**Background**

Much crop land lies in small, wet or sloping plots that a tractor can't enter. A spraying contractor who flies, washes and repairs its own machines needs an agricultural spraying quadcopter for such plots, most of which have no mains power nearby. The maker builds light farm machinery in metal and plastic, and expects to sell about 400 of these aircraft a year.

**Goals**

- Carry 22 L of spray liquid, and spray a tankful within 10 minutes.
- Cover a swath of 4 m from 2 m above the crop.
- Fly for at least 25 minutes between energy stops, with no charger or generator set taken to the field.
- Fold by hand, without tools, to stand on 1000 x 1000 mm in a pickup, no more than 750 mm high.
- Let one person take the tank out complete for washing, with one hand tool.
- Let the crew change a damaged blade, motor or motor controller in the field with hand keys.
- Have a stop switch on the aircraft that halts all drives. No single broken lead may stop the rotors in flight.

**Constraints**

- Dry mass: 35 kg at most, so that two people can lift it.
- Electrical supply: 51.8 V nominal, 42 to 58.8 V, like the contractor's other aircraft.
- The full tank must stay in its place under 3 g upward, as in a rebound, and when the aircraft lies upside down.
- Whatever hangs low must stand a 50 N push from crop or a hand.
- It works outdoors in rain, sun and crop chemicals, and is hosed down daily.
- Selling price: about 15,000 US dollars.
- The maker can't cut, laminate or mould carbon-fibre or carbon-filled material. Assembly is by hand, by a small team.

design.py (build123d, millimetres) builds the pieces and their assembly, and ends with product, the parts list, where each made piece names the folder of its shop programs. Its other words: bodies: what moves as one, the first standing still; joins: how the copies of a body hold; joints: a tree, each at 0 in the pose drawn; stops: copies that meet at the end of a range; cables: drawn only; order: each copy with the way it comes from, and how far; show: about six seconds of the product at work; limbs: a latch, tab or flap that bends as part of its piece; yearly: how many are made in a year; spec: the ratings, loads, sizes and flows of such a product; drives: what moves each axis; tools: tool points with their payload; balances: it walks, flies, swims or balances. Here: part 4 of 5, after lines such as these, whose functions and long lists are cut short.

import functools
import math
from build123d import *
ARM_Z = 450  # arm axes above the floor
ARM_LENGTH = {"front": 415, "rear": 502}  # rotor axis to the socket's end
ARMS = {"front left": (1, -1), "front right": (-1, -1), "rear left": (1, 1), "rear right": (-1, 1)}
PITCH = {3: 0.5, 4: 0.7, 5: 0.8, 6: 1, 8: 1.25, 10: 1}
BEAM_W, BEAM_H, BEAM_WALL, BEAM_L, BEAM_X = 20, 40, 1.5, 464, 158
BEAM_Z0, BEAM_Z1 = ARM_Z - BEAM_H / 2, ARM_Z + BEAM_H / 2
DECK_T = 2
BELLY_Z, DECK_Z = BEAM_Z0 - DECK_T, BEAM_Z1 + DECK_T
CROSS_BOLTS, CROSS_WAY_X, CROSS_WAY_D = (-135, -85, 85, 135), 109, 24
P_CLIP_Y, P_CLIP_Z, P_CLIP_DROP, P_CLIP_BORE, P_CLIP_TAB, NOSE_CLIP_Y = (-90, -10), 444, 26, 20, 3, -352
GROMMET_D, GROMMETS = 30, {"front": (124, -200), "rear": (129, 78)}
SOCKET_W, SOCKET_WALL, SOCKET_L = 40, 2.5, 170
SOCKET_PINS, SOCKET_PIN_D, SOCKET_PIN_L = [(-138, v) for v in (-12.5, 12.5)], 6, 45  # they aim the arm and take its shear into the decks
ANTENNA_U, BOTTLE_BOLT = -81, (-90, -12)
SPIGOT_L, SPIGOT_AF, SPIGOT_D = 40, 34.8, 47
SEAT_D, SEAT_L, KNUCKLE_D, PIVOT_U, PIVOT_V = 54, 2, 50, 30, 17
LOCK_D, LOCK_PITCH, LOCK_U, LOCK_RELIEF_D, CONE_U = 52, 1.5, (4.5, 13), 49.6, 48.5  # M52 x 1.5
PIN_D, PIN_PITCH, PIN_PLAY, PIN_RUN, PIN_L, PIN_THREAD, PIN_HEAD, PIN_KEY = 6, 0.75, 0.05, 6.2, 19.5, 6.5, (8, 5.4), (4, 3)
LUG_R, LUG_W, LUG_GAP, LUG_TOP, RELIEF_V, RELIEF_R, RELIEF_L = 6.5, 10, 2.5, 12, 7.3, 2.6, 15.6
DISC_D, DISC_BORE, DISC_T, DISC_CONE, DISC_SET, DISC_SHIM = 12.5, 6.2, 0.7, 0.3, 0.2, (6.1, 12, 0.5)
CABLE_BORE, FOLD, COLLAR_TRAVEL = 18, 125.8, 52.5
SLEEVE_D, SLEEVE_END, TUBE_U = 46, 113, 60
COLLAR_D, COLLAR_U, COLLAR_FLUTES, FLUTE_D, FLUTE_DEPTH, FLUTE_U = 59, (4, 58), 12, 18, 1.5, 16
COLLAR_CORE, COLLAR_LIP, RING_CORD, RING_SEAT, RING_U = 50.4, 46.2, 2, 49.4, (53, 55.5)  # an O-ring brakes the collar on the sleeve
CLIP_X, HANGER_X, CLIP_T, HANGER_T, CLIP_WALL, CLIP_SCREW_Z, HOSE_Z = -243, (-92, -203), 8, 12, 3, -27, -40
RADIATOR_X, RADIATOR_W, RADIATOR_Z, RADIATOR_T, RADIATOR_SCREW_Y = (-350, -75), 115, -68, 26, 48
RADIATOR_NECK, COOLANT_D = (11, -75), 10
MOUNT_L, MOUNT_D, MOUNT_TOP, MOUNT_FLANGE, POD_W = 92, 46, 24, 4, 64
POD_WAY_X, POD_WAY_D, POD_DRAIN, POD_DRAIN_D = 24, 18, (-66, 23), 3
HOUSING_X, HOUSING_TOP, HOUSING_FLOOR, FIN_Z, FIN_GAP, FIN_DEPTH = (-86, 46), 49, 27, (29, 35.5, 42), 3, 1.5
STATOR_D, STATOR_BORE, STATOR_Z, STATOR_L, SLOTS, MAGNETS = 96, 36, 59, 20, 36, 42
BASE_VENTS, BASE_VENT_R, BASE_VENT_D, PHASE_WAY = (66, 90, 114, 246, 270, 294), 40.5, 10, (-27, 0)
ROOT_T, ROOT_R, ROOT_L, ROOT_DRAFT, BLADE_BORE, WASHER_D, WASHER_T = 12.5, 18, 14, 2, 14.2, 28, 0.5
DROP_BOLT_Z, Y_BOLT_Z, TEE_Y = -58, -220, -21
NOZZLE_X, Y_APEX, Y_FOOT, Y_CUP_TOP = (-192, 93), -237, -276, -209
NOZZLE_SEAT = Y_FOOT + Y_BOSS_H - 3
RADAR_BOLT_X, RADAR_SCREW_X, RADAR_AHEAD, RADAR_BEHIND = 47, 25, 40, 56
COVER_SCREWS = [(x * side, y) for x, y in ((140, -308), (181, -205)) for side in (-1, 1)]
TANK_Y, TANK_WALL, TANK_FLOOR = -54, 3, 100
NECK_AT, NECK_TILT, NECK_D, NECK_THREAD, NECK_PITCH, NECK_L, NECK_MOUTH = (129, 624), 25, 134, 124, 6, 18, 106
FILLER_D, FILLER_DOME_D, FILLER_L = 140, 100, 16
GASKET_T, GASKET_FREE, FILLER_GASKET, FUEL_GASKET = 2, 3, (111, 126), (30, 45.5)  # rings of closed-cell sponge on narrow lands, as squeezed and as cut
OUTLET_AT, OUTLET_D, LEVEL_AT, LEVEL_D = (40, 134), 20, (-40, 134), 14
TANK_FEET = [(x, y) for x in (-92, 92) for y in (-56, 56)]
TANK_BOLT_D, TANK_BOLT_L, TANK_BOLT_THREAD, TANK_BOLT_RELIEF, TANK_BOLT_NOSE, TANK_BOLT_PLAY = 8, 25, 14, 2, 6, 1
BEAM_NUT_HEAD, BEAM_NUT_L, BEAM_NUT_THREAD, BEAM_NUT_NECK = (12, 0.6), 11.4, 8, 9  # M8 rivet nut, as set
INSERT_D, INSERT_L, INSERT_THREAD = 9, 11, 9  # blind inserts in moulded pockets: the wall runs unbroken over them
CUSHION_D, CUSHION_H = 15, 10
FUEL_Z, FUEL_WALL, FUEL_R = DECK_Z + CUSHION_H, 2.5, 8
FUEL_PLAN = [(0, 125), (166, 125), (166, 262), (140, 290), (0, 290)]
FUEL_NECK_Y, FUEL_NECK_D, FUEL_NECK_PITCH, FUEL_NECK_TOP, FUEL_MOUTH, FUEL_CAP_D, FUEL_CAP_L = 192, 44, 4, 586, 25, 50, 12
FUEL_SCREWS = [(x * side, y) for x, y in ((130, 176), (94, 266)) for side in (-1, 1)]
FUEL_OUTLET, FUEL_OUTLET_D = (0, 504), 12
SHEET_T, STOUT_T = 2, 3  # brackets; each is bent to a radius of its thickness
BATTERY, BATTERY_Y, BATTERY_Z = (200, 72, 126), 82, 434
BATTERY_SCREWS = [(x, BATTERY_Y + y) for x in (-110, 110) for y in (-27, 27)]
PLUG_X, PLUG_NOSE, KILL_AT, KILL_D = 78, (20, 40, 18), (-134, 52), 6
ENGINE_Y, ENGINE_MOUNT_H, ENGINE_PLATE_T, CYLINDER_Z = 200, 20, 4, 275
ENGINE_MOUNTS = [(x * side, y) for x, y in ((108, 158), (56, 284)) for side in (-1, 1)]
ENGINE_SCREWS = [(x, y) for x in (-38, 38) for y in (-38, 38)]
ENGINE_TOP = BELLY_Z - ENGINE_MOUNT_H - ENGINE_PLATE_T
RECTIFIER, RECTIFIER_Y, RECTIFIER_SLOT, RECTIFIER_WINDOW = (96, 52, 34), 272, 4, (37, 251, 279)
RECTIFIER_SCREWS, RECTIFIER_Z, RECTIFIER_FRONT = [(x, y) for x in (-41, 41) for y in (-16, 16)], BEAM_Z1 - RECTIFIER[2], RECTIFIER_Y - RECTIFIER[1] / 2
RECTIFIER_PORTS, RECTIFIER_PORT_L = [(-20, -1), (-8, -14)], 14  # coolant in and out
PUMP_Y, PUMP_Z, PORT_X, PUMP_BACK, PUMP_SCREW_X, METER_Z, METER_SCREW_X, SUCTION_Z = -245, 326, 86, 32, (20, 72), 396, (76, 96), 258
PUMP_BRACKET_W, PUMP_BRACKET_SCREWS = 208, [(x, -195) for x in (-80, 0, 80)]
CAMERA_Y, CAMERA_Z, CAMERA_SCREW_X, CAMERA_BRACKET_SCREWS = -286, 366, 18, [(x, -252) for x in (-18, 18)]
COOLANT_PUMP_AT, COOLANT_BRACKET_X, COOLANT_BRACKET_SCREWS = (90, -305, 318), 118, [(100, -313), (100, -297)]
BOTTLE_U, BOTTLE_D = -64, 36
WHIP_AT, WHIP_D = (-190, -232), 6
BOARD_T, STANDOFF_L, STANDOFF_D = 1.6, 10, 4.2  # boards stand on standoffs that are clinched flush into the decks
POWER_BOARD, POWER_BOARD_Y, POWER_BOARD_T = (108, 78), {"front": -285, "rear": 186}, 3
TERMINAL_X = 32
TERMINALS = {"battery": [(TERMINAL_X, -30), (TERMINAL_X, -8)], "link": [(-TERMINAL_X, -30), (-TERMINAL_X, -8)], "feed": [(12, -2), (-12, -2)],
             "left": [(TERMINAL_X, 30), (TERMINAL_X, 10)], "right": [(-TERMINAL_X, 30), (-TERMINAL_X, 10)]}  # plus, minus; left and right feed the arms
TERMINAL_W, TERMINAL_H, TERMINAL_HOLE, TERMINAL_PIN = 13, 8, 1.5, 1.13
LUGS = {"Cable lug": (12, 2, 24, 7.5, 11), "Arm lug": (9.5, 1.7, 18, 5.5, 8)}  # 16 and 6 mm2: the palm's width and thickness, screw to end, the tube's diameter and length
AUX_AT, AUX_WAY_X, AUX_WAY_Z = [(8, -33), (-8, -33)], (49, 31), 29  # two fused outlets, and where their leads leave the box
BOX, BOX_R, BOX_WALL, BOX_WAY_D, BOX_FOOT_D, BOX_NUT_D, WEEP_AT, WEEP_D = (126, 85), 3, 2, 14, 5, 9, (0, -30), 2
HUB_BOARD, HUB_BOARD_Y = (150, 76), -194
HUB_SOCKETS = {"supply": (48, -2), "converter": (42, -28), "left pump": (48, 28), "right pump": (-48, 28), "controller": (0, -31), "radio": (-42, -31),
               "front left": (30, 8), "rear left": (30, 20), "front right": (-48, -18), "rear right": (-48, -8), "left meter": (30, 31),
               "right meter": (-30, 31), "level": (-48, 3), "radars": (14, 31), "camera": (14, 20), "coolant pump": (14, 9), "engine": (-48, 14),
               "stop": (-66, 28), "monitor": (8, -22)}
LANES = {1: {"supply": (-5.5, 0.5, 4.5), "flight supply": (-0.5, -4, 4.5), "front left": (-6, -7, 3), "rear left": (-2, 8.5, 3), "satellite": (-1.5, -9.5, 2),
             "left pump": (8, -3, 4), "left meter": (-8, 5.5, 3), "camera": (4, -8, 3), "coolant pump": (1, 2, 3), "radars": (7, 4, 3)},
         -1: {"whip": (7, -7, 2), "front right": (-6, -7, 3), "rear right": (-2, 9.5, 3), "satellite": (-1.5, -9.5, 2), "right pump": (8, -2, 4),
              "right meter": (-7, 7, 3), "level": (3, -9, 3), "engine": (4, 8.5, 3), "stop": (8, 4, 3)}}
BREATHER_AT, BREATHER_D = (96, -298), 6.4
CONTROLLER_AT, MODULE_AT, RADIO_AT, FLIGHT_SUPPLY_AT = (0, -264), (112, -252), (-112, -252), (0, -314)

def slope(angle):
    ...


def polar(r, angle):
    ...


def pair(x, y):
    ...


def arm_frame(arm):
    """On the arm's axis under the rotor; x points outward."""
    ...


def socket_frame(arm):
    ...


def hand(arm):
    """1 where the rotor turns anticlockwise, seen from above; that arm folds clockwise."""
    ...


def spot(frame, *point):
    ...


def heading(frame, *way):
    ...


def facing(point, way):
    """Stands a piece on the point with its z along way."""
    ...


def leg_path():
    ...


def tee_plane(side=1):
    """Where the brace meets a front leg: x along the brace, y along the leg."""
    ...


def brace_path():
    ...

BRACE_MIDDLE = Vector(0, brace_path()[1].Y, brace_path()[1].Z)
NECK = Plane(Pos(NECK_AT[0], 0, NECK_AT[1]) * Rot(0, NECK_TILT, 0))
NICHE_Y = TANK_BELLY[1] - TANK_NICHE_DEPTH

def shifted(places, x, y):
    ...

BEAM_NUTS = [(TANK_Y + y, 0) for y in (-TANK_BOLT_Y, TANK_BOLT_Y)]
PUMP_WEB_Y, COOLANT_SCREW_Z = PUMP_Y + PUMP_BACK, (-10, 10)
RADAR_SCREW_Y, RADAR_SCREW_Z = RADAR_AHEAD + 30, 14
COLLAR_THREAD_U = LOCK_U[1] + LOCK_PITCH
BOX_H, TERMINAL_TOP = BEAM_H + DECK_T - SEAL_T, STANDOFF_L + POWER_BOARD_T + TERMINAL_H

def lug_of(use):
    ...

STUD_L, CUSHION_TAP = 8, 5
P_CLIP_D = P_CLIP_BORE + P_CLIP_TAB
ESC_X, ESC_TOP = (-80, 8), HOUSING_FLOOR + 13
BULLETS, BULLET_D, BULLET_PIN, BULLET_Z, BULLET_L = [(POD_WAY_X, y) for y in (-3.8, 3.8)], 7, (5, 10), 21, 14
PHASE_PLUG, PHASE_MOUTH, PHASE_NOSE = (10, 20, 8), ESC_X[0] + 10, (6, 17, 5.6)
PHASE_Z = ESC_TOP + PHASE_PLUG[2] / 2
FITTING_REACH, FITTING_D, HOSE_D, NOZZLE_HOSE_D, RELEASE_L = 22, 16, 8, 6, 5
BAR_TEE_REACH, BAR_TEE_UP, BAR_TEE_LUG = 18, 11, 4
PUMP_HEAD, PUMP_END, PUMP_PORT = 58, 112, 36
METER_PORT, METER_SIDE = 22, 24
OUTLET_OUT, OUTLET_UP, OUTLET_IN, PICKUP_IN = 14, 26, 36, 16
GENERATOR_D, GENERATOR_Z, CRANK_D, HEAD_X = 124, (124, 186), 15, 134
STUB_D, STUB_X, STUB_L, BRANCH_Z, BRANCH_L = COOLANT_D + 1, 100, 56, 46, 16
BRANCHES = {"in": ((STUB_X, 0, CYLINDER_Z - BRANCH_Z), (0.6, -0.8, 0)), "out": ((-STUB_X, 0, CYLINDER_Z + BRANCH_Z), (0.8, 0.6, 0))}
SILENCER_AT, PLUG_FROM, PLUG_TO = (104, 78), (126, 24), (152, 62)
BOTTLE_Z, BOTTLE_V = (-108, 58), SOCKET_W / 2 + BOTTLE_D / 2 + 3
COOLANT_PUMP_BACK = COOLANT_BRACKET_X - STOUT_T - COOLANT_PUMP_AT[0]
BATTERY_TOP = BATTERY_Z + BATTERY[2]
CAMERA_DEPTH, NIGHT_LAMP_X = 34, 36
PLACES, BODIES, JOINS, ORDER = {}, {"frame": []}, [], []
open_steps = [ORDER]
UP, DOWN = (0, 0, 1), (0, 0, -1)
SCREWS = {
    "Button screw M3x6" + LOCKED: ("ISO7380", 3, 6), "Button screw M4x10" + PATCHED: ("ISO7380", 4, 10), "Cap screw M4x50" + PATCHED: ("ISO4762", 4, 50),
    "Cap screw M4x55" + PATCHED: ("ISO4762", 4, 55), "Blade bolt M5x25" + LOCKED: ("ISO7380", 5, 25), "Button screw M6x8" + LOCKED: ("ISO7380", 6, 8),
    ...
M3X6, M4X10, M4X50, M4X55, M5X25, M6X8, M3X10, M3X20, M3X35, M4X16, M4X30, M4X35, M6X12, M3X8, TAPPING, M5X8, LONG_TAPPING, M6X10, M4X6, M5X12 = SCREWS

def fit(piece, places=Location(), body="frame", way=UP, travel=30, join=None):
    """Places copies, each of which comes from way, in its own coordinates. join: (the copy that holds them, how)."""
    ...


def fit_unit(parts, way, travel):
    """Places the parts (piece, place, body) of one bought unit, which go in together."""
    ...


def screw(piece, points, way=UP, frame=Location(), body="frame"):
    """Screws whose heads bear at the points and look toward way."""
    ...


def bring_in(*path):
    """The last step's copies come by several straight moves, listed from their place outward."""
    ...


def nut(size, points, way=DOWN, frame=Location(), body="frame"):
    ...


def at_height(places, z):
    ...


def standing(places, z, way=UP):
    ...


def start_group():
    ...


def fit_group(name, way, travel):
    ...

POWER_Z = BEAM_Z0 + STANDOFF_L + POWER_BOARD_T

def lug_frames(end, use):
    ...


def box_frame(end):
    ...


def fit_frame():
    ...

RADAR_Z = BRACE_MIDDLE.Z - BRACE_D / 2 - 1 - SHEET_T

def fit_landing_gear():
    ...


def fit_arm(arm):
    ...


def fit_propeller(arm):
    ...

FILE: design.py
def fit_nose_equipment():
    hung, back = Rot(0, 180, 0), (0, 1, 0)
    start_group()
    fit("Camera bracket", Pos(0, CAMERA_Y, BELLY_Z) * hung)
    camera = Pos(0, CAMERA_Y, CAMERA_Z) * Location(Plane.XZ)
    fit_unit([("Camera", camera, "frame"), *(("Night lamp", camera * Pos(x, 0, CAMERA_DEPTH - 2), "frame") for x in (-NIGHT_LAMP_X, NIGHT_LAMP_X))], (0, -1, 0), 20)
    screw(M4X10, [(x, CAMERA_Y + STOUT_T, z) for x, z in pair(CAMERA_SCREW_X, CAMERA_Z)], back)
    fit_group("camera", DOWN, 30)
    screw(M4X10, at_height(CAMERA_BRACKET_SCREWS, BELLY_Z - STOUT_T), DOWN)
    bring_in((0, 0, -100), (0, -300, 0))

    x, y, z = COOLANT_PUMP_AT
    fit("Coolant pump bracket", Location(Plane((COOLANT_BRACKET_X, y, BELLY_Z), (0, -1, 0), DOWN)))
    screw(M4X10, at_height(COOLANT_BRACKET_SCREWS, BELLY_Z - STOUT_T), DOWN)
    fit("Coolant pump", Pos(x, y, z), way=DOWN, travel=60)
    screw(M4X10, [(COOLANT_BRACKET_X, y, z + dz) for dz in COOLANT_SCREW_Z], (1, 0, 0))

    start_group()
    fit("Pump bracket", Pos(0, PUMP_WEB_Y, BELLY_Z) * hung)
    pumps = []
    for side, name in ((1, "left"), (-1, "right")):
        at = Pos(0, PUMP_Y, PUMP_Z) * Rot(0, 90 - 90 * side, 0)
        start_group()
        pumps.append(fit_unit([("Pump", at, "frame"), ("Pump rotor", at, f"{name} pump")], UP, 10)[0])
        riser = fit("Short hose", Pos(side * PORT_X, PUMP_Y, PUMP_Z + PUMP_PORT - 12), join=(pumps[-1], "press"))
        meter = Pos(side * PORT_X, PUMP_Y, METER_Z)
        rings = [("Meter release ring", meter * facing(Vector(way) * reach, way), "frame") for way, reach in (((1, 0, 0), METER_SIDE), ((-1, 0, 0), METER_SIDE), (DOWN, METER_PORT))]
        JOINS.append([riser, fit_unit([("Flow meter", meter, "frame"), *rings], UP, 25)[0], "press"])
        fit_group(f"{name} pump set", (0, -1, 0), 20)
        screw(M4X10, [(side * x, PUMP_WEB_Y + SHEET_T, z) for xs, z in ((PUMP_SCREW_X, PUMP_Z), (METER_SCREW_X, METER_Z)) for x in xs], back)
    fit_group("pumps", DOWN, 150)
    screw(M4X10, at_height(PUMP_BRACKET_SCREWS, BELLY_Z - SHEET_T), DOWN)

    def with_rings(piece, at, ways):
        return [(piece, at, "frame"), *((f"{piece} ring", at * facing(Vector(way) * FITTING_REACH, way), "frame") for way in ways)]

    start_group()
    tee = fit_unit(with_rings("Suction tee", Pos(0, PUMP_Y, SUCTION_Z), [(1, 0, 0), (-1, 0, 0), back]), UP, 10)[0]
    for side, pump in zip((1, -1), pumps):
        hose = fit("Long hose", facing((side * (FITTING_REACH - 12), PUMP_Y, SUCTION_Z), (side, 0, 0)), join=(tee, "press"))
        elbow = fit_unit(with_rings("Elbow", Pos(side * PORT_X, PUMP_Y, SUCTION_Z) * Rot(0, 0, 90 + 90 * side), [(1, 0, 0), UP]), (side, 0, 0), 25)[0]
        riser = fit("Short hose", Pos(side * PORT_X, PUMP_Y, SUCTION_Z + FITTING_REACH - 12), join=(elbow, "press"))
        JOINS.extend([[hose, elbow, "press"], [riser, pump, "press"]])
    fit_group("suction line", DOWN, 25)


FUEL_WALL_Y = FUEL_PLAN[-1][1] - slope(2) * (FUEL_OUTLET[1] - FUEL_Z - 7)


def fit_cap(name, neck, pitch, travel):
    """The gasket is pushed in behind the cap's thread, and the cap is screwed on."""
    start_group()
    cap = fit(f"{name} cap", neck * Pos(0, 0, GASKET_T))
    fit(f"{name} gasket", neck * Pos(0, 0, GASKET_T - GASKET_FREE), way=DOWN, join=(cap, "press"))
    fit_group(f"{name} cap", heading(neck, *UP), travel)
    open_steps[-1][-1].update(lead=pitch, at=list(spot(neck, 0, 0, 0)))


def fit_power_plant():
    start_group()
    tank = fit("Fuel tank")
    fit("Tank insert", standing(FUEL_SCREWS, FUEL_Z), way=DOWN, join=(tank, "press"))  # knurled, and pressed in hot
    fit("Tank cushion", standing(FUEL_SCREWS, DECK_Z), way=DOWN)
    wall = Location(Plane((FUEL_OUTLET[0], FUEL_WALL_Y, FUEL_OUTLET[1]), (-1, 0, 0), (0, 1, 0)))
    fit("Fuel pickup", wall, travel=40, join=(fit("Pickup bush", wall, join=(tank, "snap")), "snap"))
    fit_cap("Fuel", Pos(0, FUEL_NECK_Y, FUEL_NECK_TOP), FUEL_NECK_PITCH, FUEL_CAP_L)
    fit_group("fuel tank", UP, 30)
    for point in at_height(FUEL_SCREWS, BEAM_Z1):
        screw(M4X6, [point], DOWN)
        bring_in((0, 0, -BEAM_H - 20))

    start_group()
    at = Pos(0, ENGINE_Y, 0)
    plug_way = Vector(*PLUG_TO) - Vector(*PLUG_FROM)
    caps = [("Plug cap", at * facing((side * (PLUG_FROM[0] + 13), PLUG_FROM[1] + 19, CYLINDER_Z), (side * plug_way.X, plug_way.Y, 0)), "frame") for side in (-1, 1)]
    fit_unit([("Engine", at, "frame"), ("Generator rotor", at, "generator"), ("Silencer left", at, "frame"), ("Silencer right", at, "frame"), *caps], UP, 10)
    fit("Engine plate", Pos(0, 0, ENGINE_TOP))
    screw(M6X12, at_height(ENGINE_SCREWS, ENGINE_TOP + ENGINE_PLATE_T), frame=at)
    fit_group("generator set", DOWN, 60)
    screw(M6X10, at_height(ENGINE_MOUNTS, ENGINE_TOP), DOWN)

    for arm in ("front left", "front right"):
        fit("Satellite antenna", socket_frame(arm) * Pos(ANTENNA_U, 0, SOCKET_W / 2))
    socket, (u, z) = socket_frame("front left"), BOTTLE_BOLT
    fit_unit([("Coolant bottle", socket, "frame"), ("Bottle cap", socket * Pos(BOTTLE_U, -BOTTLE_V, BOTTLE_Z[1]), "frame")], heading(socket, 0, -1, 0), 30)
    screw(M4X50, [(u, -SOCKET_W / 2 - 4, z)], (0, -1, 0), socket)
    screw(M4X50, [(u, SOCKET_W / 2, z)], (0, 1, 0), socket_frame("front right"))  # closes the same hole
    nut(4, [(u, SOCKET_W / 2, z)], (0, 1, 0), socket)
    nut(4, [(u, -SOCKET_W / 2, z)], (0, -1, 0), socket_frame("front right"))
    battery = fit("Battery", travel=140)
    screw(M4X10, at_height(BATTERY_SCREWS, DECK_Z + 5))
    fit("Battery plug", Pos(PLUG_X, BATTERY_Y, BATTERY_TOP), join=(battery, "press"))


TANK = Pos(0, TANK_Y, 0)
TANK_FRONT = TANK_Y - NICHE_Y


def fit_tank():
    """It goes in last and complete, and lifts out once its four bolts are backed out and its hose and sensor lead are unplugged."""
    start_group()
    tank = fit("Spray tank", TANK)
    fit("Tank insert", [TANK * at for at in standing(TANK_FEET, TANK_FLOOR)], way=DOWN, join=(tank, "press"))  # knurled, and pressed in hot
    fit("Tank foot", [TANK * at for at in standing(TANK_FEET, TANK_FLOOR, DOWN)])
    neck = TANK * Location(NECK)
    fit("Strainer", neck, travel=75)
    fit_cap("Filler", neck * Rot(0, 0, 90), NECK_PITCH, FILLER_L)
    for piece, bush, (x, z) in (("Tank outlet", "Outlet bush", OUTLET_AT), ("Level switch", "Level bush", LEVEL_AT)):
        wall = Pos(x, TANK_FRONT, z) * Location(Plane.XZ)
        fit(piece, wall, travel=65, join=(fit(bush, wall, join=(tank, "snap")), "snap"))
    fit_group("spray tank", UP, 520)
    JOINS.extend([tank, f"Side beam-{k}", "rests"] for k in (1, 2))
    seat = BEAM_X - BEAM_W / 2 + BEAM_NUT_L  # each head is tightened to 4 N m on its nut's tail; a nylon patch locks the thread
    fit("Tank bolt", [facing((side * seat, y, ARM_Z + z), (side, 0, 0)) for side in (-1, 1) for y, z in BEAM_NUTS], travel=TANK_BOLT_L + BEAM_W)


def fit_cover():
    fit("Cover gasket", Pos(0, 0, DECK_Z), join=("Front top deck-1", "glue"))
    start_group()
    cover = fit("Front cover")
    fit("Cover insert", standing(COVER_SCREWS, DECK_Z, DOWN), join=(cover, "press"))  # knurled, and pressed in hot
    fit_group("cover", UP, 80)
    for x, y in COVER_SCREWS:
        screw(M4X10, [(x, y, BEAM_Z1)], DOWN)
        bring_in((0, 0, -BEAM_H - 20), (0, -400, 0) if y < CAMERA_Y else (math.copysign(200, x), 0, 0))


fit_frame()
fit_landing_gear()
for arm in ARMS:
    fit_arm(arm)
fit_nose_equipment()
fit_power_plant()
fit_cover()
for arm in ARMS:
    fit_propeller(arm)
fit_tank()


# 52 V bus (42 to 58.8 V): the generator gives 115 A through the rectifier, and the 14S battery 350 A at peak through its fuse and plug.
#   The generator carries 45 kg by itself. After a full take-off the battery helps until half the tank is sprayed, and is charged again as it empties.
#   Both come to the rear power board in 16 mm2; a 16 mm2 pair under the right beam links it to the front one.
#   Each board feeds two speed controllers (43 to 53 A in the hover with a full tank, 87 A for seconds) by screwed lugs, 6 mm2 silicone leads inside the arms, and bullet plugs.
#   Each controller drives its motor by a plug and three 4 mm2 phase leads, senses the rotor by its back voltage, and feeds its lamp with 12 V.
#   The rotors reach their full speed from 50 V up, where the generator holds the bus.
#   Each board has two outlets with fuses in holders: in front 7.5 A for the hub and 2 A for the flight supply, at the rear 2 A for the engine controller.
#   The hub passes 52 V to the converter, and through a 2 A fuse each to the two pumps (1 A each).
# 12 V, 10 A, from the converter to the hub, with a fuse in each branch: radio 0.7 A, camera and night lamps 0.9 A, radars 0.4 A, coolant pump 2.5 A (fused at 5), ignition 1 A.
#   The coolant pump's lead ends in a latched Micro-Fit 3.0 plug (Molex 43645-0200, 0.5 mm2 cores); the 52 V leads to hub and converter end in JST VH plugs, which don't mate with it.
#   If the converter fails, the engine stops with its coolant pump; the rotors run on, and the flight controller lands on the battery.
# 5 V, 3 A, from the flight supply, for the flight controller alone (0.6 A); it also measures the bus.
# 5 V, 1 A, from the hub's regulator: the flight controller's second input, and through a fuse the flow meters and the level sensor (0.05 A).
# Signals: the flight controller reaches the hub by one 16-way lead; from there throttle pulses go to the controllers and pumps,
#   CAN to the radars and the engine controller (which reads the low-fuel sensor), and pulses come back from the meters.
#   The arms' signal leads end at the hub in latched 7-way plugs with three live ways. Each has a different one of its four idle ways blocked, and only its own socket lacks that pin.
# Stop: one pole of the kill switch carries the ignition's supply, so a broken lead stops the engine. The other is a changeover contact, which grounds RUN or HALT.
#   Only when RUN is open and HALT is grounded does the hub pull down the speed controllers' enable inputs and the throttle pulses of controllers and pumps;
#   The flight controller reads both lines by a 4-way lead: it arms only after it has seen both change over, and lands if they disagree.
#   That lead and the kill switch's end in JST XH plugs of 4 and 5 ways, which mate with none of the PH sockets for radio, camera, radars and engine.
#   The radio disarms through the flight controller. The battery plug isolates the bus.
# Each lead is drawn as one strand, without its small plugs, cable ties and the braided sleeve at each fold
CABLES = []
RED, DARK, HOSE = "#d01824 plastic", "black rubber", "#e4e6e8 plastic"
MAIN_D, ARM_LEAD_D, PHASE_D, SIGNAL_D, COAX_D, BEND_RATIO = 7.5, 4.5, 3.5, 3, 2, 3.4


def cable(d, finish, *stretches):
    """Runs along the corners of each stretch, and rounds them. A stretch is a list of corners on the frame, or (body, corners)."""
    corners = [(body, Vector(point)) for body, points in (s if isinstance(s, tuple) else ("frame", s) for s in stretches) for point in points]
    ways = [(b - a).normalized() for (_, a), (_, b) in zip(corners, corners[1:])]
    through = [(*corners[0], ways[0])]
    for (body, corner), into, out in zip(corners[1:], ways, ways[1:]):
        reach = BEND_RATIO * d * slope(into.get_angle(out) / 2)
        through += [(body, corner - into * reach, into), (body, corner + out * reach, out)] if reach > 0.5 else [(body, corner, into)]
    through.append((*corners[-1], ways[-1]))
    CABLES.append({"d": d, "finish": finish, "through": [[body, [round(v, 2) for v in at], [round(v, 4) for v in way]] for body, at, way in through]})


def along(frame, *points):
    return [spot(frame, *point) for point in points]


def flipped(side, *points):
    return [(side * x, y, z) for x, y, z in points]


def lug_run(end, use, pole, out):
    """The end of a lug, and a corner so far from its screw."""
    _, _, reach, tube, _ = LUGS[lug_of(use)]
    return along(lug_frames(end, use)[pole], (reach, 0, tube / 2), (out, 0, tube / 2))


LUG_Z, CLIP_Z, CLIP_RING_X = POWER_Z + TERMINAL_H + LUGS["Cable lug"][3] / 2, P_CLIP_Z - P_CLIP_DROP, BEAM_X + BEAM_W / 2 + P_CLIP_TAB - P_CLIP_D / 2
(NOSE_X, NOSE_Y), (TAIL_X, TAIL_Y) = GROMMETS["front"], GROMMETS["rear"]
HUB_Z = DECK_Z + STANDOFF_L + BOARD_T + 6


def under_beam(side, dx=0, dz=0):
    """From the front to the rear, through both clips."""
    return flipped(side, (CLIP_RING_X + dx, P_CLIP_Y[0] - 24, CLIP_Z + dz), (CLIP_RING_X + dx, P_CLIP_Y[1] + 22, CLIP_Z + dz))


def from_hub(socket, rise, *onward):
    x, y = HUB_SOCKETS[socket]
    return [(x, HUB_BOARD_Y + y, HUB_Z), (x, HUB_BOARD_Y + y, HUB_Z + rise), *onward]


def lane(side, lead):
    dx, dy, _ = LANES[side][lead]
    return side * (NOSE_X + dx), NOSE_Y + dy


def down_from_hub(socket, z, rise=16):
    """Out of the socket, and down through the seal and the grommet on its side."""
    x, y = lane(math.copysign(1, HUB_SOCKETS[socket][0]), socket)
    return from_hub(socket, rise, (x, y, HUB_Z + rise), (x, y, z))


def to_tail(socket, side, clip, z=413, rise=16):
    """From the hub, and along the beam. clip: its place in the clips."""
    return [*down_from_hub(socket, z, rise), (lane(side, socket)[0] + 4 * side, -152, z), *under_beam(side, *clip)]


def from_power_box(end, outlet, run):
    """From a fused outlet, over the board, and so far out at the back of the box."""
    (x, y), way, high = AUX_AT[outlet], AUX_WAY_X[outlet], BOX_H - 4.5
    return along(box_frame(end), (x, y, STANDOFF_L + 6), (x, y, high), (way, 2, high), (way, 26, AUX_WAY_Z), (way, BOX[1] / 2 + run, AUX_WAY_Z))


def lay_main_leads():
    for pole, finish in enumerate((RED, DARK)):
        off = 8 * pole - 4
        out = CROSS_WAY_X + off + 2.7 - TERMINAL_X
        end, corner = lug_run("rear", "battery", pole, out)
        cable(MAIN_D, finish, [(PLUG_X + 22, BATTERY_Y + off, BATTERY_TOP + 7), (TAIL_X + 3 + off / 2, TAIL_Y + off, BATTERY_TOP + 7), (TAIL_X + off / 2, TAIL_Y + off, ARM_Z - 1.5),
                               (corner[0], 112, ARM_Z - 1.5), corner, end])
        start, _ = lug_run("front", "feed", pole, 0)
        end, corner = lug_run("rear", "link", pole, out)
        cable(MAIN_D, finish, [start, (start[0], NOSE_Y - off, LUG_Z), (-NOSE_X, NOSE_Y - off, LUG_Z), (-NOSE_X, NOSE_Y - off, 390 - off),
                               (-NOSE_X - 16 - off, -154, 398), *under_beam(-1, off), (-TAIL_X - off, TAIL_Y + off / 2, 379), (-TAIL_X - off, TAIL_Y + off / 2, ARM_Z - 1.5),
                               (corner[0], 112, ARM_Z - 1.5), corner, end])
        cable(MAIN_D, finish, lug_run("rear", "feed", pole, RECTIFIER_FRONT - POWER_BOARD_Y["rear"] - TERMINALS["feed"][pole][1]))
    for k in range(3):  # the generator's phases
        top, low = (17 + 7.5 * k, RECTIFIER_WINDOW[2] - 6), (31, RECTIFIER_WINDOW[1] + 6 + 7.5 * k)
        x, dy = polar(41, 25 + 10 * k)
        cable(6.5, DARK, [(*top, RECTIFIER_Z), (*top, 360), (*low, 305), (*low, 232), (x, ENGINE_Y + dy, 204), (x, ENGINE_Y + dy, GENERATOR_Z[1] - 12)])


def lay_arm(arm):
    (end, use), side = arm.split(), ARMS[arm][0]
    at, socket = arm_frame(arm), socket_frame(arm)
    root, tail_z = -ARM_LENGTH[end], HOUSING_FLOOR + 2
    mouth = -SOCKET_L + (-29 if end == "front" else 12)

    def through_arm(v, z, x, y, low, top):
        """Past the hinge, through two loose turns in the tube that give the fold its slack, and up into the controller."""
        turns = [(root + 160 + 20 * k, *polar(13, 90 * k)) for k in range(9)]
        slack = [(root + 130, v, z), *((u, v + dv, z + dz - 1.5) for u, dv, dz in turns), (root + 350, v, z)]
        return along(socket, (-SPIGOT_L - 12, v, z)), (arm, along(at, *slack, (-25, y, low), (x, y, low), (x, y, top)))

    under = 3 if side > 0 else 6.5  # the four controllers are alike, so on the right arms minus crosses under plus at the socket's mouth
    for pole, finish in enumerate((RED, DARK)):
        v = 2.7 - 5.4 * pole
        cable(ARM_LEAD_D, finish, [*lug_run(end, use, pole, 44), spot(socket, mouth, v, -0.5 - under * pole)], *through_arm(v, 0, *BULLETS[v > 0], -9, BULLET_Z - BULLET_L))
    if end == "front":
        feed = [*down_from_hub(arm, 457), spot(socket, mouth + 6, 0, 6)]
    else:
        up = [(TAIL_X + 20, 44, 413), (TAIL_X + 5, TAIL_Y - 7, 413), (TAIL_X + 5, TAIL_Y - 7, 460), (CROSS_WAY_X + 1, 108, 457.5), (CROSS_WAY_X + 1, 146, 457.5), (104, 168, 463)]
        feed = [*to_tail(arm, side, (-6.6, 0) if side > 0 else (0, 6)), *flipped(side, *up), spot(socket, mouth - 24, 0, 13), spot(socket, mouth + 4, 0, 6)]
    cable(SIGNAL_D, DARK, feed, *through_arm(0, 4.5, POD_WAY_X - 5.5, 0, -2, tail_z))
    for k in (-1, 0, 1):  # the phase leads lie in a loop, so that the motor can be lifted off with them
        (x, y), back, lane = shifted([polar(2.05, 120 * k + 180)], *PHASE_WAY)[0], PHASE_MOUTH + PHASE_PLUG[0], 16 - 3.7 * k
        cable(PHASE_D, DARK, (arm, along(at, *((u, v, PHASE_Z - 1) for u, v in ((back, 5 * k), (back + 8, 5 * k), (-32, -lane), (lane + 4, -lane), (lane + 4, lane), (-6, lane))),
                                         (x, y, ESC_TOP + 2), (x, y, STATOR_Z - 3))))
    cable(2.5, DARK, (arm, along(at, (POD_WAY_X + 5.5, 0, tail_z), (POD_WAY_X + 5.5, 0, 0), (MOUNT_L / 2 - 5, 0, 0))))  # lamp

    tee_z, port = Y_BOLT_Z + BAR_TEE_UP, BAR_TEE_REACH + RELEASE_L
    outlet_x, beside = METER_SIDE + RELEASE_L, -hand(arm) * PIVOT_V  # the hose passes under the pin, clear of the catch
    if end == "front":
        feed = flipped(side, (PORT_X - outlet_x, PUMP_Y, METER_Z), (PORT_X - outlet_x - 45, PUMP_Y, METER_Z), (57, -333, METER_Z + 4), (134, -333, METER_Z + 6), (194, -288, 410))
    else:
        feed = flipped(side, (PORT_X + outlet_x, PUMP_Y, METER_Z), (181, PUMP_Y, METER_Z), (181, -150, 400), (CLIP_RING_X + 12, -100, 405), (CLIP_RING_X + 12, 90, 405),
                       (181, 140, 408), (181, 235, 410))
    cable(HOSE_D, HOSE, [*feed, spot(socket, -45, beside, HOSE_Z), spot(socket, 0, beside, HOSE_Z - 4)],
          (arm, along(at, (root + 60, beside, HOSE_Z - 14), (root + 150, 0, HOSE_Z), (-75, 0, HOSE_Z), (-4, TEE_Y - 2, HOSE_Z - 10), (0, TEE_Y, tee_z + port + 40), (0, TEE_Y, tee_z + port))))
    for x in NOZZLE_X:
        way = math.copysign(1, x)
        cable(NOZZLE_HOSE_D, HOSE, (arm, along(at, (way * port, TEE_Y, tee_z), (way * (port + 14), TEE_Y, tee_z), (x, 0, tee_z - 5), (x, 0, NOZZLE_SEAT + 16))))


def lay_avionics():
    (fx, fy), (mx, my), (rx, ry), low = CONTROLLER_AT, MODULE_AT, RADIO_AT, DECK_Z + 7.5
    (sx, sy), on_lid = FLIGHT_SUPPLY_AT, low + DECK_T
    x, y = lane(1, "supply")
    cable(ARM_LEAD_D, DARK, from_power_box("front", 0, 12), [(82, y, 451), *down_from_hub("supply", 451, 20)[::-1]])
    x, y = lane(1, "flight supply")
    cable(ARM_LEAD_D, DARK, from_power_box("front", 1, 22), [(80, y - 2, 444), (x, y, 444), (x, y, 496), (76, -228, 496), (60, -280, 494), (56, sy, on_lid), (sx + 18, sy, on_lid)])
    cable(SIGNAL_D, DARK, [(sx - 18, sy, on_lid), (fx - 52, sy, on_lid), (fx - 52, fy - 16, on_lid), (fx - 32, fy - 16, on_lid)])
    cable(4, DARK, from_hub("converter", 16, (44, my, HUB_Z + 16), (56, my, low), (mx - 23, my, low)))
    cable(5, DARK, from_hub("controller", 18, (0, fy - 4, HUB_Z + 23), (0, fy - 4, DECK_Z + DECK_T + 18)))
    cable(SIGNAL_D, DARK, from_hub("monitor", 18, (14, fy + 8, HUB_Z + 18), (14, fy + 8, DECK_Z + DECK_T + 18)))
    cable(SIGNAL_D, DARK, from_hub("radio", 14, (-46, ry + 6, HUB_Z + 14), (-64, ry + 10, low), (rx + 24, ry + 10, low)))
    whip = lane(-1, "whip")
    cable(COAX_D, DARK, [(*WHIP_AT, BELLY_Z + 8), (*WHIP_AT, 446), (-174, -237, 446), (-142, -237, 440), (*whip, 440), (*whip, 503), (-80, -222, 503), (rx + 40, ry - 10, low),
                         (rx + 24, ry - 10, low)])
    for arm in ("front left", "front right"):
        side = ARMS[arm][0]
        cable(COAX_D, DARK, along(socket_frame(arm), (ANTENNA_U, 0, 12), (ANTENNA_U, 0, 4), (ANTENNA_U - 20, 5, 6), (-SOCKET_L - 16, 4, 12)),
              [(*lane(side, "satellite"), z) for z in (460, 484)], flipped(side, (80, -226, 484), (70, fy, on_lid), (32, fy, on_lid)))
    cable(SIGNAL_D, DARK, [*to_tail("engine", -1, (-5.5, 6), 418), (-140, 40, 421), (-110, 52, 419), (-100, 106, 417), (-66, 112, 417), (-66, 240, 417), (-30, 260, 417), (-30, 260, RECTIFIER_Z)])
    cable(SIGNAL_D, DARK, [*to_tail("stop", -1, (5.5, 6), 409, 13), (-158, 52, 418), (-TAIL_X - 1, TAIL_Y - 5, 413), (-TAIL_X - 1, TAIL_Y - 5, 441), (*KILL_AT, 441), (*KILL_AT, BEAM_Z1 - 14)])
    cable(ARM_LEAD_D, DARK, from_power_box("rear", 1, RECTIFIER_FRONT - POWER_BOARD_Y["rear"] - BOX[1] / 2))
    y, z = FUEL_WALL_Y + 20, FUEL_OUTLET[1]
    cable(SIGNAL_D, DARK, [(0, y, z), (0, y + 12, z), (10, y + 12, ARM_Z), (10, RECTIFIER_FRONT + RECTIFIER[1], ARM_Z)])  # low-fuel sensor
    cable(4, DARK, [(-30, 273, RECTIFIER_Z), (-30, 273, 330), (-12, 273, 300), (-12, 273, CYLINDER_Z + 2)])  # the engine's harness: ignition, throttle servo, temperature sensor


def lay_nose_equipment():
    for side, name in ((1, "left"), (-1, "right")):
        cable(4, DARK, down_from_hub(f"{name} pump", 368, 22), flipped(side, (NOSE_X + 8, -236, 368), (24, -230, 368), (24, -236, PUMP_Z + 22)))
        cable(SIGNAL_D, DARK, down_from_hub(f"{name} meter", 406, 19), flipped(side, (NOSE_X - 6, -226, 406), (PORT_X + 17, -226, 406)))
    cable(SIGNAL_D, DARK, [*down_from_hub("camera", 377, 25), (NOSE_X, -274, 377), (45, -274, 372), (45, CAMERA_Y, 372)])
    cable(SIGNAL_D, DARK, [*down_from_hub("coolant pump", 312, 13), (NOSE_X, -275, 312), (104, -275, 318), (104, COOLANT_PUMP_AT[1] + 18, 318)])
    x, z = LEVEL_AT
    cable(SIGNAL_D, DARK, [*down_from_hub("level", 300, 13), (x, TANK_FRONT - 40, 220), (x, TANK_FRONT - 32, z), (x, TANK_FRONT - 14, z)])
    _, knee, *_ = leg_path()
    tee, bend, radar_y = tee_plane(1).origin, brace_path()[1], BRACE_MIDDLE.Y - RADAR_AHEAD
    cable(SIGNAL_D, DARK, [*down_from_hub("radars", 380, 22), knee + Vector(-14, 0, -4), tee + Vector(-22, 12, 30), bend + Vector(0, 8, 13), (60, BRACE_MIDDLE.Y + 6, BRACE_MIDDLE.Z + 20),
                           (30, BRACE_MIDDLE.Y - 12, RADAR_Z + 41), (30, radar_y, RADAR_Z + 41)])
    cable(SIGNAL_D, DARK, [(0, radar_y, RADAR_Z - 10), (0, radar_y + RADAR_SCREW_Y - 36, RADAR_Z - 10)])
    x, z = OUTLET_AT
    y = TANK_FRONT - OUTLET_OUT
    cable(HOSE_D, HOSE, [(x, y, z + OUTLET_UP), (x, y, z + OUTLET_UP + 14), (0, y - 42, SUCTION_Z), (0, PUMP_Y + FITTING_REACH + RELEASE_L, SUCTION_Z)])
    y, floor = TANK_FRONT + OUTLET_IN, TANK_FLOOR + TANK_WALL + HOSE_D / 2
    cable(HOSE_D, HOSE, [(x, y, z), (x, y + 15, z), (x / 2, y + 44, floor), (0, y + 60, floor)])  # dip hose, inside the tank

def lay_engine():
    y, (neck_v, neck_z), (x, py, z), half = ENGINE_Y, RADIATOR_NECK, COOLANT_PUMP_AT, COOLANT_D / 2

    def radiator(arm, v, start=-135):
        """From under the socket to one of the radiator's two necks."""
        return (along(socket_frame(arm), (start, v, -56), (-60, v, neck_z + 9)), (arm, along(arm_frame(arm), (RADIATOR_X[0] - 52, v, neck_z), (RADIATOR_X[0] - 18, v, neck_z))))

    def backward(stretches):
        return [(s[0], s[1][::-1]) if isinstance(s, tuple) else s[::-1] for s in reversed(stretches)]

    def branch(name, run):
        at, way = map(Vector, BRANCHES[name])
        return [at + way * (BRANCH_L + k * run) + Vector(0, y, 0) for k in (0, 1)]

    def under_nose(side, lane):
        """From the nose's clip outward, into a sag that gives the fold its slack."""
        clip_y, clip_z = NOSE_CLIP_Y + P_CLIP_DROP - lane * half, BELLY_Z - P_CLIP_D / 2
        return flipped(side, (30, clip_y, clip_z), (90, -351 - 6 * lane, clip_z), (138 + 9 * lane, -350 - 7 * lane, 376))

    # Coolant, 6 L/min: pump, both cylinders side by side from below, rectifier, left radiator, right radiator, bottle, pump.
    cable(COOLANT_D, RED, [(x - 15, py, z + 34), (x - 15, py, z + 69), (138, -262, 387), (138, -200, 385), (138, -150, 396), *under_beam(1, 0, -half), (CLIP_RING_X - 2, 66, 402), (172, 110, 330),
                           *branch("in", 70)[::-1]])
    for way, lane, wide in ((-1, 78, 55), (1, 68, 52)):
        stub, level_z = CYLINDER_Z + way * STUB_L, CYLINDER_Z + way * (STUB_L + 36)
        left = [(STUB_X, y, stub), (STUB_X, y, level_z), (wide, y - lane, level_z)]
        cable(COOLANT_D, RED, left, flipped(-1, *left[::-1]))
    inlet, outlet = (along(Pos(px, RECTIFIER_Y + dy, RECTIFIER_Z), (0, 0, -RECTIFIER_PORT_L), (0, 0, -RECTIFIER_PORT_L - 42)) for px, dy in RECTIFIER_PORTS)
    cable(COOLANT_D, RED, branch("out", 84), inlet[::-1])
    cable(COOLANT_D, RED, [*outlet, (62, outlet[1][1], 380), (62, 122, 390), (CLIP_RING_X - 12, 100, 412), (CLIP_RING_X, 48, 415), *under_beam(1, 0, half)[::-1], (194, -152, 418), (200, -215, 412)],
          *radiator("front left", neck_v))
    cable(COOLANT_D, RED, *backward(radiator("front left", -neck_v)), under_nose(1, -1)[::-1], under_nose(-1, -1), *radiator("front right", -neck_v, -160))
    bx, by, bz = spot(socket_frame("front left"), BOTTLE_U, -BOTTLE_V, -74)
    cable(COOLANT_D, RED, *backward(radiator("front right", neck_v)), under_nose(-1, 1)[::-1], under_nose(1, 1), [(bx - BOTTLE_D / 2, by, bz)])
    drain = along(socket_frame("front left"), (BOTTLE_U, -BOTTLE_V, BOTTLE_Z[0] - 14), (BOTTLE_U, -BOTTLE_V, BOTTLE_Z[0] - 70))
    cable(COOLANT_D, RED, [*drain, (120, -340, 222), (10, -315, 240), (4, py, z), (x - 42, py, z)])
    cable(5, DARK, [(0, FUEL_WALL_Y + 15, FUEL_OUTLET[1] - 14), (0, FUEL_WALL_Y + 15, 350), (10, 266, 310), (10, 266, CYLINDER_Z + 2)])  # fuel
    y0, floor = FUEL_WALL_Y - PICKUP_IN, FUEL_Z + FUEL_WALL + 2.5
    cable(5, DARK, [(0, y0, FUEL_OUTLET[1]), (0, y0 - 14, FUEL_OUTLET[1]), (0, y0 - 45, floor), (0, y0 - 70, floor)])  # clunk line, inside the tank
    for side in (1, -1):  # ignition
        cable(5, RED, flipped(side, (148, y + 56, CYLINDER_Z - 10), (148, y + 50, 212), (132, y - 20, 206), (84, y - 52, 250), (72, y - 48, 318)))


lay_main_leads()
for arm in ARMS:
    lay_arm(arm)
lay_avionics()
lay_nose_equipment()
lay_engine()


# ---- What each piece is
def thread(d, start, end, male=False, pitch=None):
    return {"male": male, "d": d, "pitch": pitch or PITCH[d], "from": list(start), "to": list(end)}


def tapped(d, places, z0, z1, at=Plane.XY):
    return [thread(d, at.from_local_coords((*p, z0)), at.from_local_coords((*p, z1))) for p in places]


def made(folder, material, finish, threads=None):
    return {"folder": folder, "material": material, "finish": finish, **({"threads": threads} if threads else {})}


def bought(name, material, finish, grams, threads=None, **more):
    return {"bought": name, "material": material, "finish": finish, "grams": grams, **({"threads": threads} if threads else {}), **more}


AL, AL_SHEET, NYLON, BOX_PLASTIC, BLADE_PLASTIC = "aluminium 6061-T6", "aluminium 5052-H32", "PA6-GF30", "PBT-GF30 V0", "PPS-GF40"
ANODISED, BLACK, GREY = "#1d1d20 anodised", "#1c1c1e plastic", "#303033 plastic"
GENERATOR_SET = "water-cooled two-stroke twin 110 cc with brushless starter motor and generator 60 V 6 kW"
MOTOR_KIT = "frameless outrunner motor, stator 96 x 20, 36 slots, 42 magnets, 100 KV, 14S, 6.2 N m, sensorless"
FITTINGS = {"Bar tee": ("push-in reducing tee 8 x 6 x 6 mm with mounting lug", 9), "Elbow": ("push-in elbow 8 mm", 10), "Suction tee": ("push-in union tee 8 mm", 14)}
NOZZLE = "flat fan nozzle 110-01 with anti-drip valve and quarter-turn cap"
PUMP, METER = "diaphragm pump with brushless motor 52 V 40 W, 2.5 L/min at 3 bar, FKM seals, with driver for 14S (42 to 60 V)", "turbine flow meter 5 V with two 8 mm push-in outlets"
CAMERA, BOTTLE = "wide-angle camera with two night lamps 12 V 10 W", "coolant bottle 0.12 L with pressure cap"
PIECES = {
    "Side beam": made("side_beam", AL, ANODISED),
    "Cross member": made("cross_member", AL, ANODISED),
    "Arm socket": made("arm_socket", AL, ANODISED, tapped(10, [(ANTENNA_U, 0)], SOCKET_W / 2, SOCKET_W / 2 - SOCKET_WALL)),
    "Front belly deck": made("front_belly_deck", AL, ANODISED),
    "Front top deck": made("front_top_deck", AL, ANODISED),
    "Rear belly deck": made("rear_belly_deck", AL, ANODISED),
    "Rear top deck": made("rear_top_deck", AL, ANODISED),
    "Engine plate": made("engine_plate", AL, ANODISED),
    "Pump bracket": made("pump_bracket", AL_SHEET, ANODISED),
    "Camera bracket": made("camera_bracket", AL_SHEET, ANODISED),
    "Coolant pump bracket": made("coolant_pump_bracket", AL_SHEET, ANODISED),
    "Radar bracket": made("radar_bracket", AL_SHEET, ANODISED),
    "Tank guide": made("tank_guide", AL_SHEET, ANODISED),
    "Front cover": made("front_cover", "ASA", "#fcc81e plastic"),
    "Spray tank": made("spray_tank", "HDPE", "#f0f0f0 plastic"),
    "Fuel tank": made("fuel_tank", "HDPE", "#fbf6ae plastic"),
    "Leg left": made("leg_left", AL, ANODISED),
    "Leg right": made("leg_right", AL, ANODISED),
    "Skid tube": made("skid_tube", AL, ANODISED),
    "Skid coupler": made("skid_coupler", NYLON, BLACK),
    "Leg mount": made("leg_mount", AL, ANODISED),
    "Cross brace": made("cross_brace", AL, ANODISED),
    "Brace tee half": made("brace_tee_half", NYLON, BLACK),
    "Hinge nose": made("hinge_nose", AL, ANODISED, [thread(LOCK_D, (0, 0, LOCK_U[1]), (0, 0, LOCK_U[0]), True, LOCK_PITCH),
                                                    thread(PIN_D, (PIVOT_V, -LUG_W / 2 - LUG_GAP, PIVOT_U), (PIVOT_V, -LUG_TOP, PIVOT_U), pitch=PIN_PITCH)]),
    "Hinge sleeve": made("hinge_sleeve", AL, ANODISED),
    "Tube liner": made("tube_liner", AL, ANODISED),
    "Lock collar": made("lock_collar", AL, ANODISED, [thread(LOCK_D, (0, 0, COLLAR_U[0]), (0, 0, COLLAR_THREAD_U), pitch=LOCK_PITCH)]),
    "Hose clip": made("hose_clip", NYLON, BLACK),
    "Radiator hanger": made("radiator_hanger", NYLON, BLACK),
    "Motor mount": made("motor_mount", AL, ANODISED),
    "Controller housing": made("controller_housing", AL, ANODISED),
    "Controller lid": made("controller_lid", NYLON, BLACK),
    "Motor base": made("motor_base", AL, ANODISED),
    "Rotor cap": made("rotor_cap", AL, ANODISED),
    "Motor shaft": made("motor_shaft", "stainless steel 420", "stainless steel"),
    "Bearing spacer": made("bearing_spacer", "stainless steel 303", "stainless steel"),
    "Blade hub": made("blade_hub", AL, ANODISED),
    "Blade clamp": made("blade_clamp", AL, ANODISED),
    "Propeller blade CCW": made("blade_ccw", BLADE_PLASTIC, GREY),
    "Propeller blade CW": made("blade_cw", BLADE_PLASTIC, GREY),
    "Green lens": made("lamp_lens", "PC", "#35ee45 plastic"),
    "Red lens": made("lamp_lens", "PC", "#fa3c46 plastic"),
    "Drop socket": made("drop_socket", NYLON, BLACK),
    "Y bar": made("y_bar", NYLON, BLACK),
    "Power board": made("power_board", "FR4", "green"),
    "Hub board": made("hub_board", "FR4", "green"),
    "Power box": made("power_box", BOX_PLASTIC, BLACK),
    "Power box lid": made("power_box_lid", AL, ANODISED),
    "Lid gasket": made("lid_gasket", "foam", "black rubber"),  # closed-cell NBR sponge, which bears petrol, with adhesive on one side
    "Cover gasket": made("cover_gasket", "foam", "black rubber"),
    "Hinge pin": made("hinge_pin", "stainless steel 420", "stainless steel", [thread(PIN_D, (0, 0, -PIN_L), (0, 0, PIN_THREAD - PIN_L), True, PIN_PITCH)]),
    "Collar catch": {**made("collar_catch", "stainless spring steel 301", "blackened steel"), "flexible": True},
    "Tank bolt": made("tank_bolt", "stainless steel 420", "blackened steel", [thread(TANK_BOLT_D, (0, 0, -TANK_BOLT_THREAD), (0, 0, -TANK_BOLT_RELIEF), True)]),
    "Front arm tube": bought("roll-wrapped carbon tube 40 x 37, cut to 395 and drilled", "carbon fibre", "#202022 plastic", 111),
    "Rear arm tube": bought("roll-wrapped carbon tube 40 x 37, cut to 482 and drilled", "carbon fibre", "#202022 plastic", 135),
    "Drop tube": bought("roll-wrapped carbon tube 22 x 20, cut to 196 and drilled", "carbon fibre", "#202022 plastic", 19),
    "Stator core": bought(MOTOR_KIT, "electrical steel", "steel", 410),
    "Stator winding": bought(MOTOR_KIT, "copper", "copper", 200),
    "Magnet ring": bought(MOTOR_KIT, "steel", "#1c1c1e paint", 187),
    "Bearing outer ring": {"bought": "BEARING 6001"},
    "Bearing inner ring": {"bought": "BEARING 6001"},
    "Motor controller": bought("potted field-oriented speed controller 14S, 60 A, 120 A peak, with enable input and 12 V lamp output", "epoxy", "#24402c plastic", 110),
    "Arm plug": bought("sleeved bullet plug 5 mm, 100 A, gold-plated", "brass", BLACK, 4),
    "Phase plug": bought("keyed three-pole motor plug, 60 A, 120 A peak, sealed", "PA6", "#f0c020 plastic", 6),
    "Phase bush": bought(f"rubber cable bush for a {BASE_VENT_D} mm hole", "rubber EPDM", "black rubber", 0.3),
    "Lamp module": bought("potted LED module 12 V 2 W", "aluminium", "white paint", 14),
    "Nozzle body": bought(NOZZLE, "acetal (POM)", BLACK, 36, [thread(10, (0, 0, 10), (0, 0, 0), True)]),
    "Nozzle cap": bought(NOZZLE, "acetal (POM)", "#12b43c plastic", 12),
    **{piece: bought(name + ", FKM seals, 10 bar", "acetal (POM)", BLACK, grams) for piece, (name, grams) in FITTINGS.items()},
    **{piece + " ring": bought(name + ", FKM seals, 10 bar", "acetal (POM)", "#1e50e0 plastic", 0.8) for piece, (name, _) in FITTINGS.items()},
    "Bar tee small ring": bought(FITTINGS["Bar tee"][0] + ", FKM seals, 10 bar", "acetal (POM)", "#1e50e0 plastic", 0.7),
    "Short hose": bought("polyurethane hose 8 x 5.5", "TPU", "clear", 1),
    "Long hose": bought("polyurethane hose 8 x 5.5", "TPU", "clear", 2),
    "Pump": bought(PUMP, "PA6-GF30", BLACK, 290, tapped(4, [(x, 0) for x in PUMP_SCREW_X], -PUMP_BACK, 10 - PUMP_BACK, Plane.XZ)),
    "Pump rotor": bought(PUMP, "steel", "steel", 90),
    "Flow meter": bought(METER, "acetal (POM)", BLACK, 45, tapped(4, [(x - PORT_X, 0) for x in METER_SCREW_X], -PUMP_BACK, 10 - PUMP_BACK, Plane.XZ)),
    "Meter release ring": bought(METER, "acetal (POM)", "#1e50e0 plastic", 0.8),
    "Tank outlet": bought("barbed tank outlet with 80 mesh filter and self-closing 8 mm coupling", "PP", BLACK, 18),
    "Level switch": bought("barbed level sensor 5 V with sealed socket", "PP", "white plastic", 10),
    **{piece: bought(f"top-hat tank bush for a {d} mm hole, FKM", "rubber FKM", "black rubber", 2)
       for piece, d in (("Outlet bush", OUTLET_D), ("Level bush", LEVEL_D), ("Pickup bush", FUEL_OUTLET_D))},
    **{piece: bought(f"nylon cable bush for a {d} mm hole", "PA6", BLACK, 1) for piece, d in (("Frame bush", CROSS_WAY_D), ("Pod bush", POD_WAY_D))},
    "Strainer": bought("filler strainer 105 mm, 40 mesh", "PP", "white plastic", 22),
    "Filler cap": bought("tank cap 140 mm on a 124 x 6 buttress thread, with breather valve", "PP", GREY, 62),
    "Fuel cap": bought("fuel cap on a 44 x 4 thread, with breather and roll-over valve", "PA6", BLACK, 16),
    "Filler gasket": bought(f"closed-cell EPDM sponge gasket {FILLER_GASKET[0]} x {FILLER_GASKET[1]} x {GASKET_FREE}", "foam EPDM", "black rubber", 1),
    "Fuel gasket": bought(f"closed-cell NBR sponge gasket {FUEL_GASKET[0]} x {FUEL_GASKET[1]} x {GASKET_FREE}, petrol-proof", "foam NBR", "black rubber", 0.5),
    "Tank foot": bought("rubber foot 30 x 28 with M4 stud", "rubber NBR", "black rubber", 19, [thread(4, (0, 0, 0), (0, 0, -STUD_L), True)]),
    "Tank cushion": bought("rubber buffer mount 15 x 10 M4, stud 8 mm and tapped hole, stainless ends", "steel and NBR", "black rubber", 6,
                           [thread(4, (0, 0, 0), (0, 0, CUSHION_TAP)), thread(4, (0, 0, CUSHION_H), (0, 0, CUSHION_H + STUD_L), True)]),
    "Tank insert": bought("blind heat-set insert M4 x 11 with barbed knurl, for soft plastics, stainless", "stainless steel", "stainless steel", 4.5, [thread(4, (0, 0, 0), (0, 0, INSERT_THREAD))]),
    "Guide pad": bought("self-adhesive EPDM sponge pad 30 x 66 x 5, firm", "foam EPDM", "black rubber", 3),
    "Fuel pickup": bought("barbed fuel outlet with clunk line, felt filter and low-fuel sensor", "acetal (POM)", BLACK, 9),
    "Engine": bought(GENERATOR_SET, "aluminium", "aluminium", 4100, tapped(6, ENGINE_SCREWS, ENGINE_TOP, ENGINE_TOP - 12)),
    "Generator rotor": bought(GENERATOR_SET, "steel", "#38383a paint", 1300),
    "Silencer left": bought(GENERATOR_SET, "stainless steel", "stainless steel", 190),
    "Silencer right": bought(GENERATOR_SET, "stainless steel", "stainless steel", 190),
    "Plug cap": bought(GENERATOR_SET, "silicone", "#e8182a plastic", 15),
    "Engine mount": bought("captive vibration mount 20 x 20, two M6 tapped steel ends, chloroprene", "steel and chloroprene", "black rubber", 18,
                           [thread(6, (0, 0, 0), (0, 0, 7)), thread(6, (0, 0, ENGINE_MOUNT_H), (0, 0, ENGINE_MOUNT_H - 7))]),
    "Radiator": bought("brazed aluminium radiator 275 x 115 x 26", "aluminium", "#3a3a3c paint", 290,
                       tapped(3, [(x, y) for x in HANGER_X for y in (-RADIATOR_SCREW_Y, RADIATOR_SCREW_Y)], RADIATOR_Z, RADIATOR_Z - 8)),
    "Coolant bottle": bought(BOTTLE, "PA6", GREY, 50),
    "Bottle cap": bought(BOTTLE, "aluminium", "#e878c8 paint", 20),
    "Coolant pump": bought("brushless coolant pump 12 V 30 W, 6 L/min at 0.9 bar", "aluminium", "aluminium", 140,
                           tapped(4, [(0, z) for z in COOLANT_SCREW_Z], COOLANT_PUMP_BACK, COOLANT_PUMP_BACK - 10, Plane.YZ)),
    "Battery": bought("hard-case lithium battery pack 14S 51.8 V 10 Ah, 35 C, with protection, fuse and thermistor", "PC", BLACK, 3300),
    "Battery plug": bought("keyed anti-spark plug QS12-S, 250 A, 400 A peak", "PA6", BLACK, 70),
    "Terminal": bought("press-fit screw terminal M5, 25 pins, 250 A, 400 A peak, tinned brass", "brass", "tin", 9, [thread(5, (0, 0, TERMINAL_H), (0, 0, 1))]),
    "Cable lug": bought("bare ring terminal 16 mm2, M5, 30 long", "copper", "tin", 5),
    "Arm lug": bought("bare ring terminal 6 mm2, M5", "copper", "tin", 2.2),
    "Kill switch": bought("sealed kill toggle switch M6, two changeover poles, 3 A", "steel", "steel", 7, [thread(6, (0, 0, -DECK_T), (0, 0, 7), True, 0.75)]),
    "Rectifier": bought("potted rectifier and engine controller 60 V 120 A on a liquid-cooled plate", "aluminium", "aluminium", 330, tapped(4, RECTIFIER_SCREWS, RECTIFIER[2], RECTIFIER[2] - 10)),
    "Flight controller": bought("flight controller 5 V 3 W with two supply inputs, inertial sensors, barometer and RTK receiver", "aluminium", "#303033 paint", 90),
    "Power module": bought("fused DC converter 60 V to 12 V 10 A", "aluminium", "#303033 paint", 75),
    "Flight supply": bought("potted flight controller supply 60 V to 5 V 3 A, with voltage sensor", "aluminium", "#303033 paint", 30),
    "Radio": bought("data and video radio 12 V 8 W with fan", "ABS", BLACK, 75),
    "Satellite antenna": bought("helical RTK antenna with M10 stud", "ASA", BLACK, 22, [thread(10, (0, 0, 0), (0, 0, -8), True)]),
    "Whip antenna": bought("2.4 GHz whip antenna with bulkhead socket", "ASA", BLACK, 12, [thread(6, (0, 0, 0), (0, 0, -8), True, 0.75)]),
    "Camera": bought(CAMERA, "ASA", BLACK, 130, tapped(4, pair(CAMERA_SCREW_X, 0), 0, 10)),
    "Night lamp": bought(CAMERA, "PC", "#fbf6d8 plastic", 2),
    "Obstacle radar": bought("24 GHz obstacle radar 12 V 2 W", "ASA", GREY, 85, tapped(4, pair(RADAR_SCREW_X, 0), 0, 10)),
    "Terrain radar": bought("24 GHz terrain radar 12 V 2 W", "ASA", GREY, 100, tapped(4, pair(RADAR_SCREW_X, 0), 0, 10)),
    "Hinge washer": bought(f"phenolic friction washer {DISC_BORE} x {DISC_D} x {LUG_GAP}", "phenolic laminate", "#5a3a22 plastic", 0.3),
    "Hinge spring": bought("disc spring DIN 2093 A, 12.5 x 6.2 x 0.7, 660 N, stainless", "stainless spring steel", "stainless steel", 0.5, flexible=True),
    "Hinge shim": bought("shim ring 6 x 12 x 0.5, hard stainless, DIN 988", "stainless spring steel", "stainless steel", 0.33),
    "Collar ring": {"bought": f"ORING {SLEEVE_D}x{RING_CORD}"},
    "Socket pin": bought(f"slotted spring pin ISO 8752 {SOCKET_PIN_D} x {SOCKET_PIN_L}, heavy duty, stainless", "stainless spring steel", "stainless steel", 6),
    "Shaft washer": bought("thick washer DIN 7349 M5, 15 x 2, stainless", "stainless steel", "stainless steel", 2.4),
    "Grommet": bought("push-in rubber grommet for a 30 mm hole, 30 x 24, 2 mm panel", "rubber EPDM", "black rubber", 3),
    "Cable clip": bought(f"nylon P-clip {P_CLIP_BORE} mm, 12 wide, black", "PA6", BLACK, 2),
    "Blanking plug": bought(f"rubber blanking plug for a {BOX_WAY_D} mm hole, 2 mm panel", "rubber NBR", "black rubber", 1.1),
    **{piece: bought(f"sealing grommet for a {BOX_WAY_D} mm hole and a {d} mm cable, 2 mm panel, IP67", "rubber NBR", "black rubber", 1)
       for piece, d in (("Main grommet", MAIN_D), ("Lead grommet", ARM_LEAD_D))},
    **{piece: bought(f"split multi-cable sealing grommet for a {GROMMET_D} mm hole, {len(LANES[side])} leads, 2 mm panel, IP65", "rubber EPDM", "black rubber", 6)
       for piece, side in (("Left lead seal", 1), ("Right lead seal", -1))},
    "Breather": bought(f"push-in breather vent with PTFE membrane for a {BREATHER_D} mm hole, IP67", "rubber NBR", "black rubber", 0.6),
    "Standoff": {"bought": f"STANDOFF M3x{DECK_T + STANDOFF_L}", "finish": "stainless steel"},
    "Deck spacer": bought("hexagon standoff M4 x 40, female-female, 7 across flats, aluminium", "aluminium", ANODISED, 3.5,
                          [thread(4, (0, 0, z), (0, 0, BEAM_H / 2)) for z in (0, BEAM_H)]),
    "Beam spacer": bought("aluminium round spacer M4 x 38.5, plain, outside 8", "aluminium", "aluminium", 3.7),
    "Socket spacer": bought("aluminium round spacer M4 x 37.5, plain, outside 8", "aluminium", "aluminium", 3.6),
    "Blade sleeve": bought("stainless round spacer M5 x 18, plain, outside 14", "stainless steel", "stainless steel", 18.7),
    "Blade washer": bought(f"ptfe washer {BLADE_BORE} x {WASHER_D} x {WASHER_T}", "PTFE", "white plastic", 0.5),
    "Blade spring": bought("wave spring washer 15 x 22 x 0.25, for 15 mm shaft, 35 N, stainless", "stainless spring steel", "stainless steel", 0.39, flexible=True),
    "Blade shim": bought("shim ring 15 x 22 x 0.3, stainless, DIN 988", "stainless steel", "stainless steel", 0.48),
    "Clinch nut": {"bought": "CLINCH M4"},
    "Cover insert": {"bought": "INSERT M4x8"},
    "Sealed nut": bought("closed-end rivet nut M4 with seal, stainless", "stainless steel", "stainless steel", 2, [thread(4, (0, 0, 1), (0, 0, -10))]),
    "Beam nut": bought("blind rivet nut M8, reduced head, sheet 0.5-3, stainless", "stainless steel", "stainless steel", 5.3,
                       [thread(TANK_BOLT_D, (0, 0, BEAM_NUT_THREAD - BEAM_NUT_L), (0, 0, -BEAM_NUT_L))]),
    "Lock nut M3": {"bought": "ISO10511 M3", "finish": "stainless steel"},
    "Lock nut M4": {"bought": "ISO10511 M4", "finish": "stainless steel"},
    "Panel nut": {"bought": "ISO4035 M6x0.75", "finish": "stainless steel"},
    "Nozzle nut": {"bought": "ISO4035 M10x1", "finish": "stainless steel"},
    **{name: {"bought": f"{standard} {'' if standard == 'TAPPING' else 'M'}{d}x{length}", "finish": "stainless steel"} for name, (standard, d, length) in SCREWS.items()},
}

# ---- Motion
BLADE_FOLD, COLLAR_TURN = 97, 360 * COLLAR_TRAVEL / LOCK_PITCH
JOINTS, LIMBS, STOPS, DRIVES = [], [], [], []
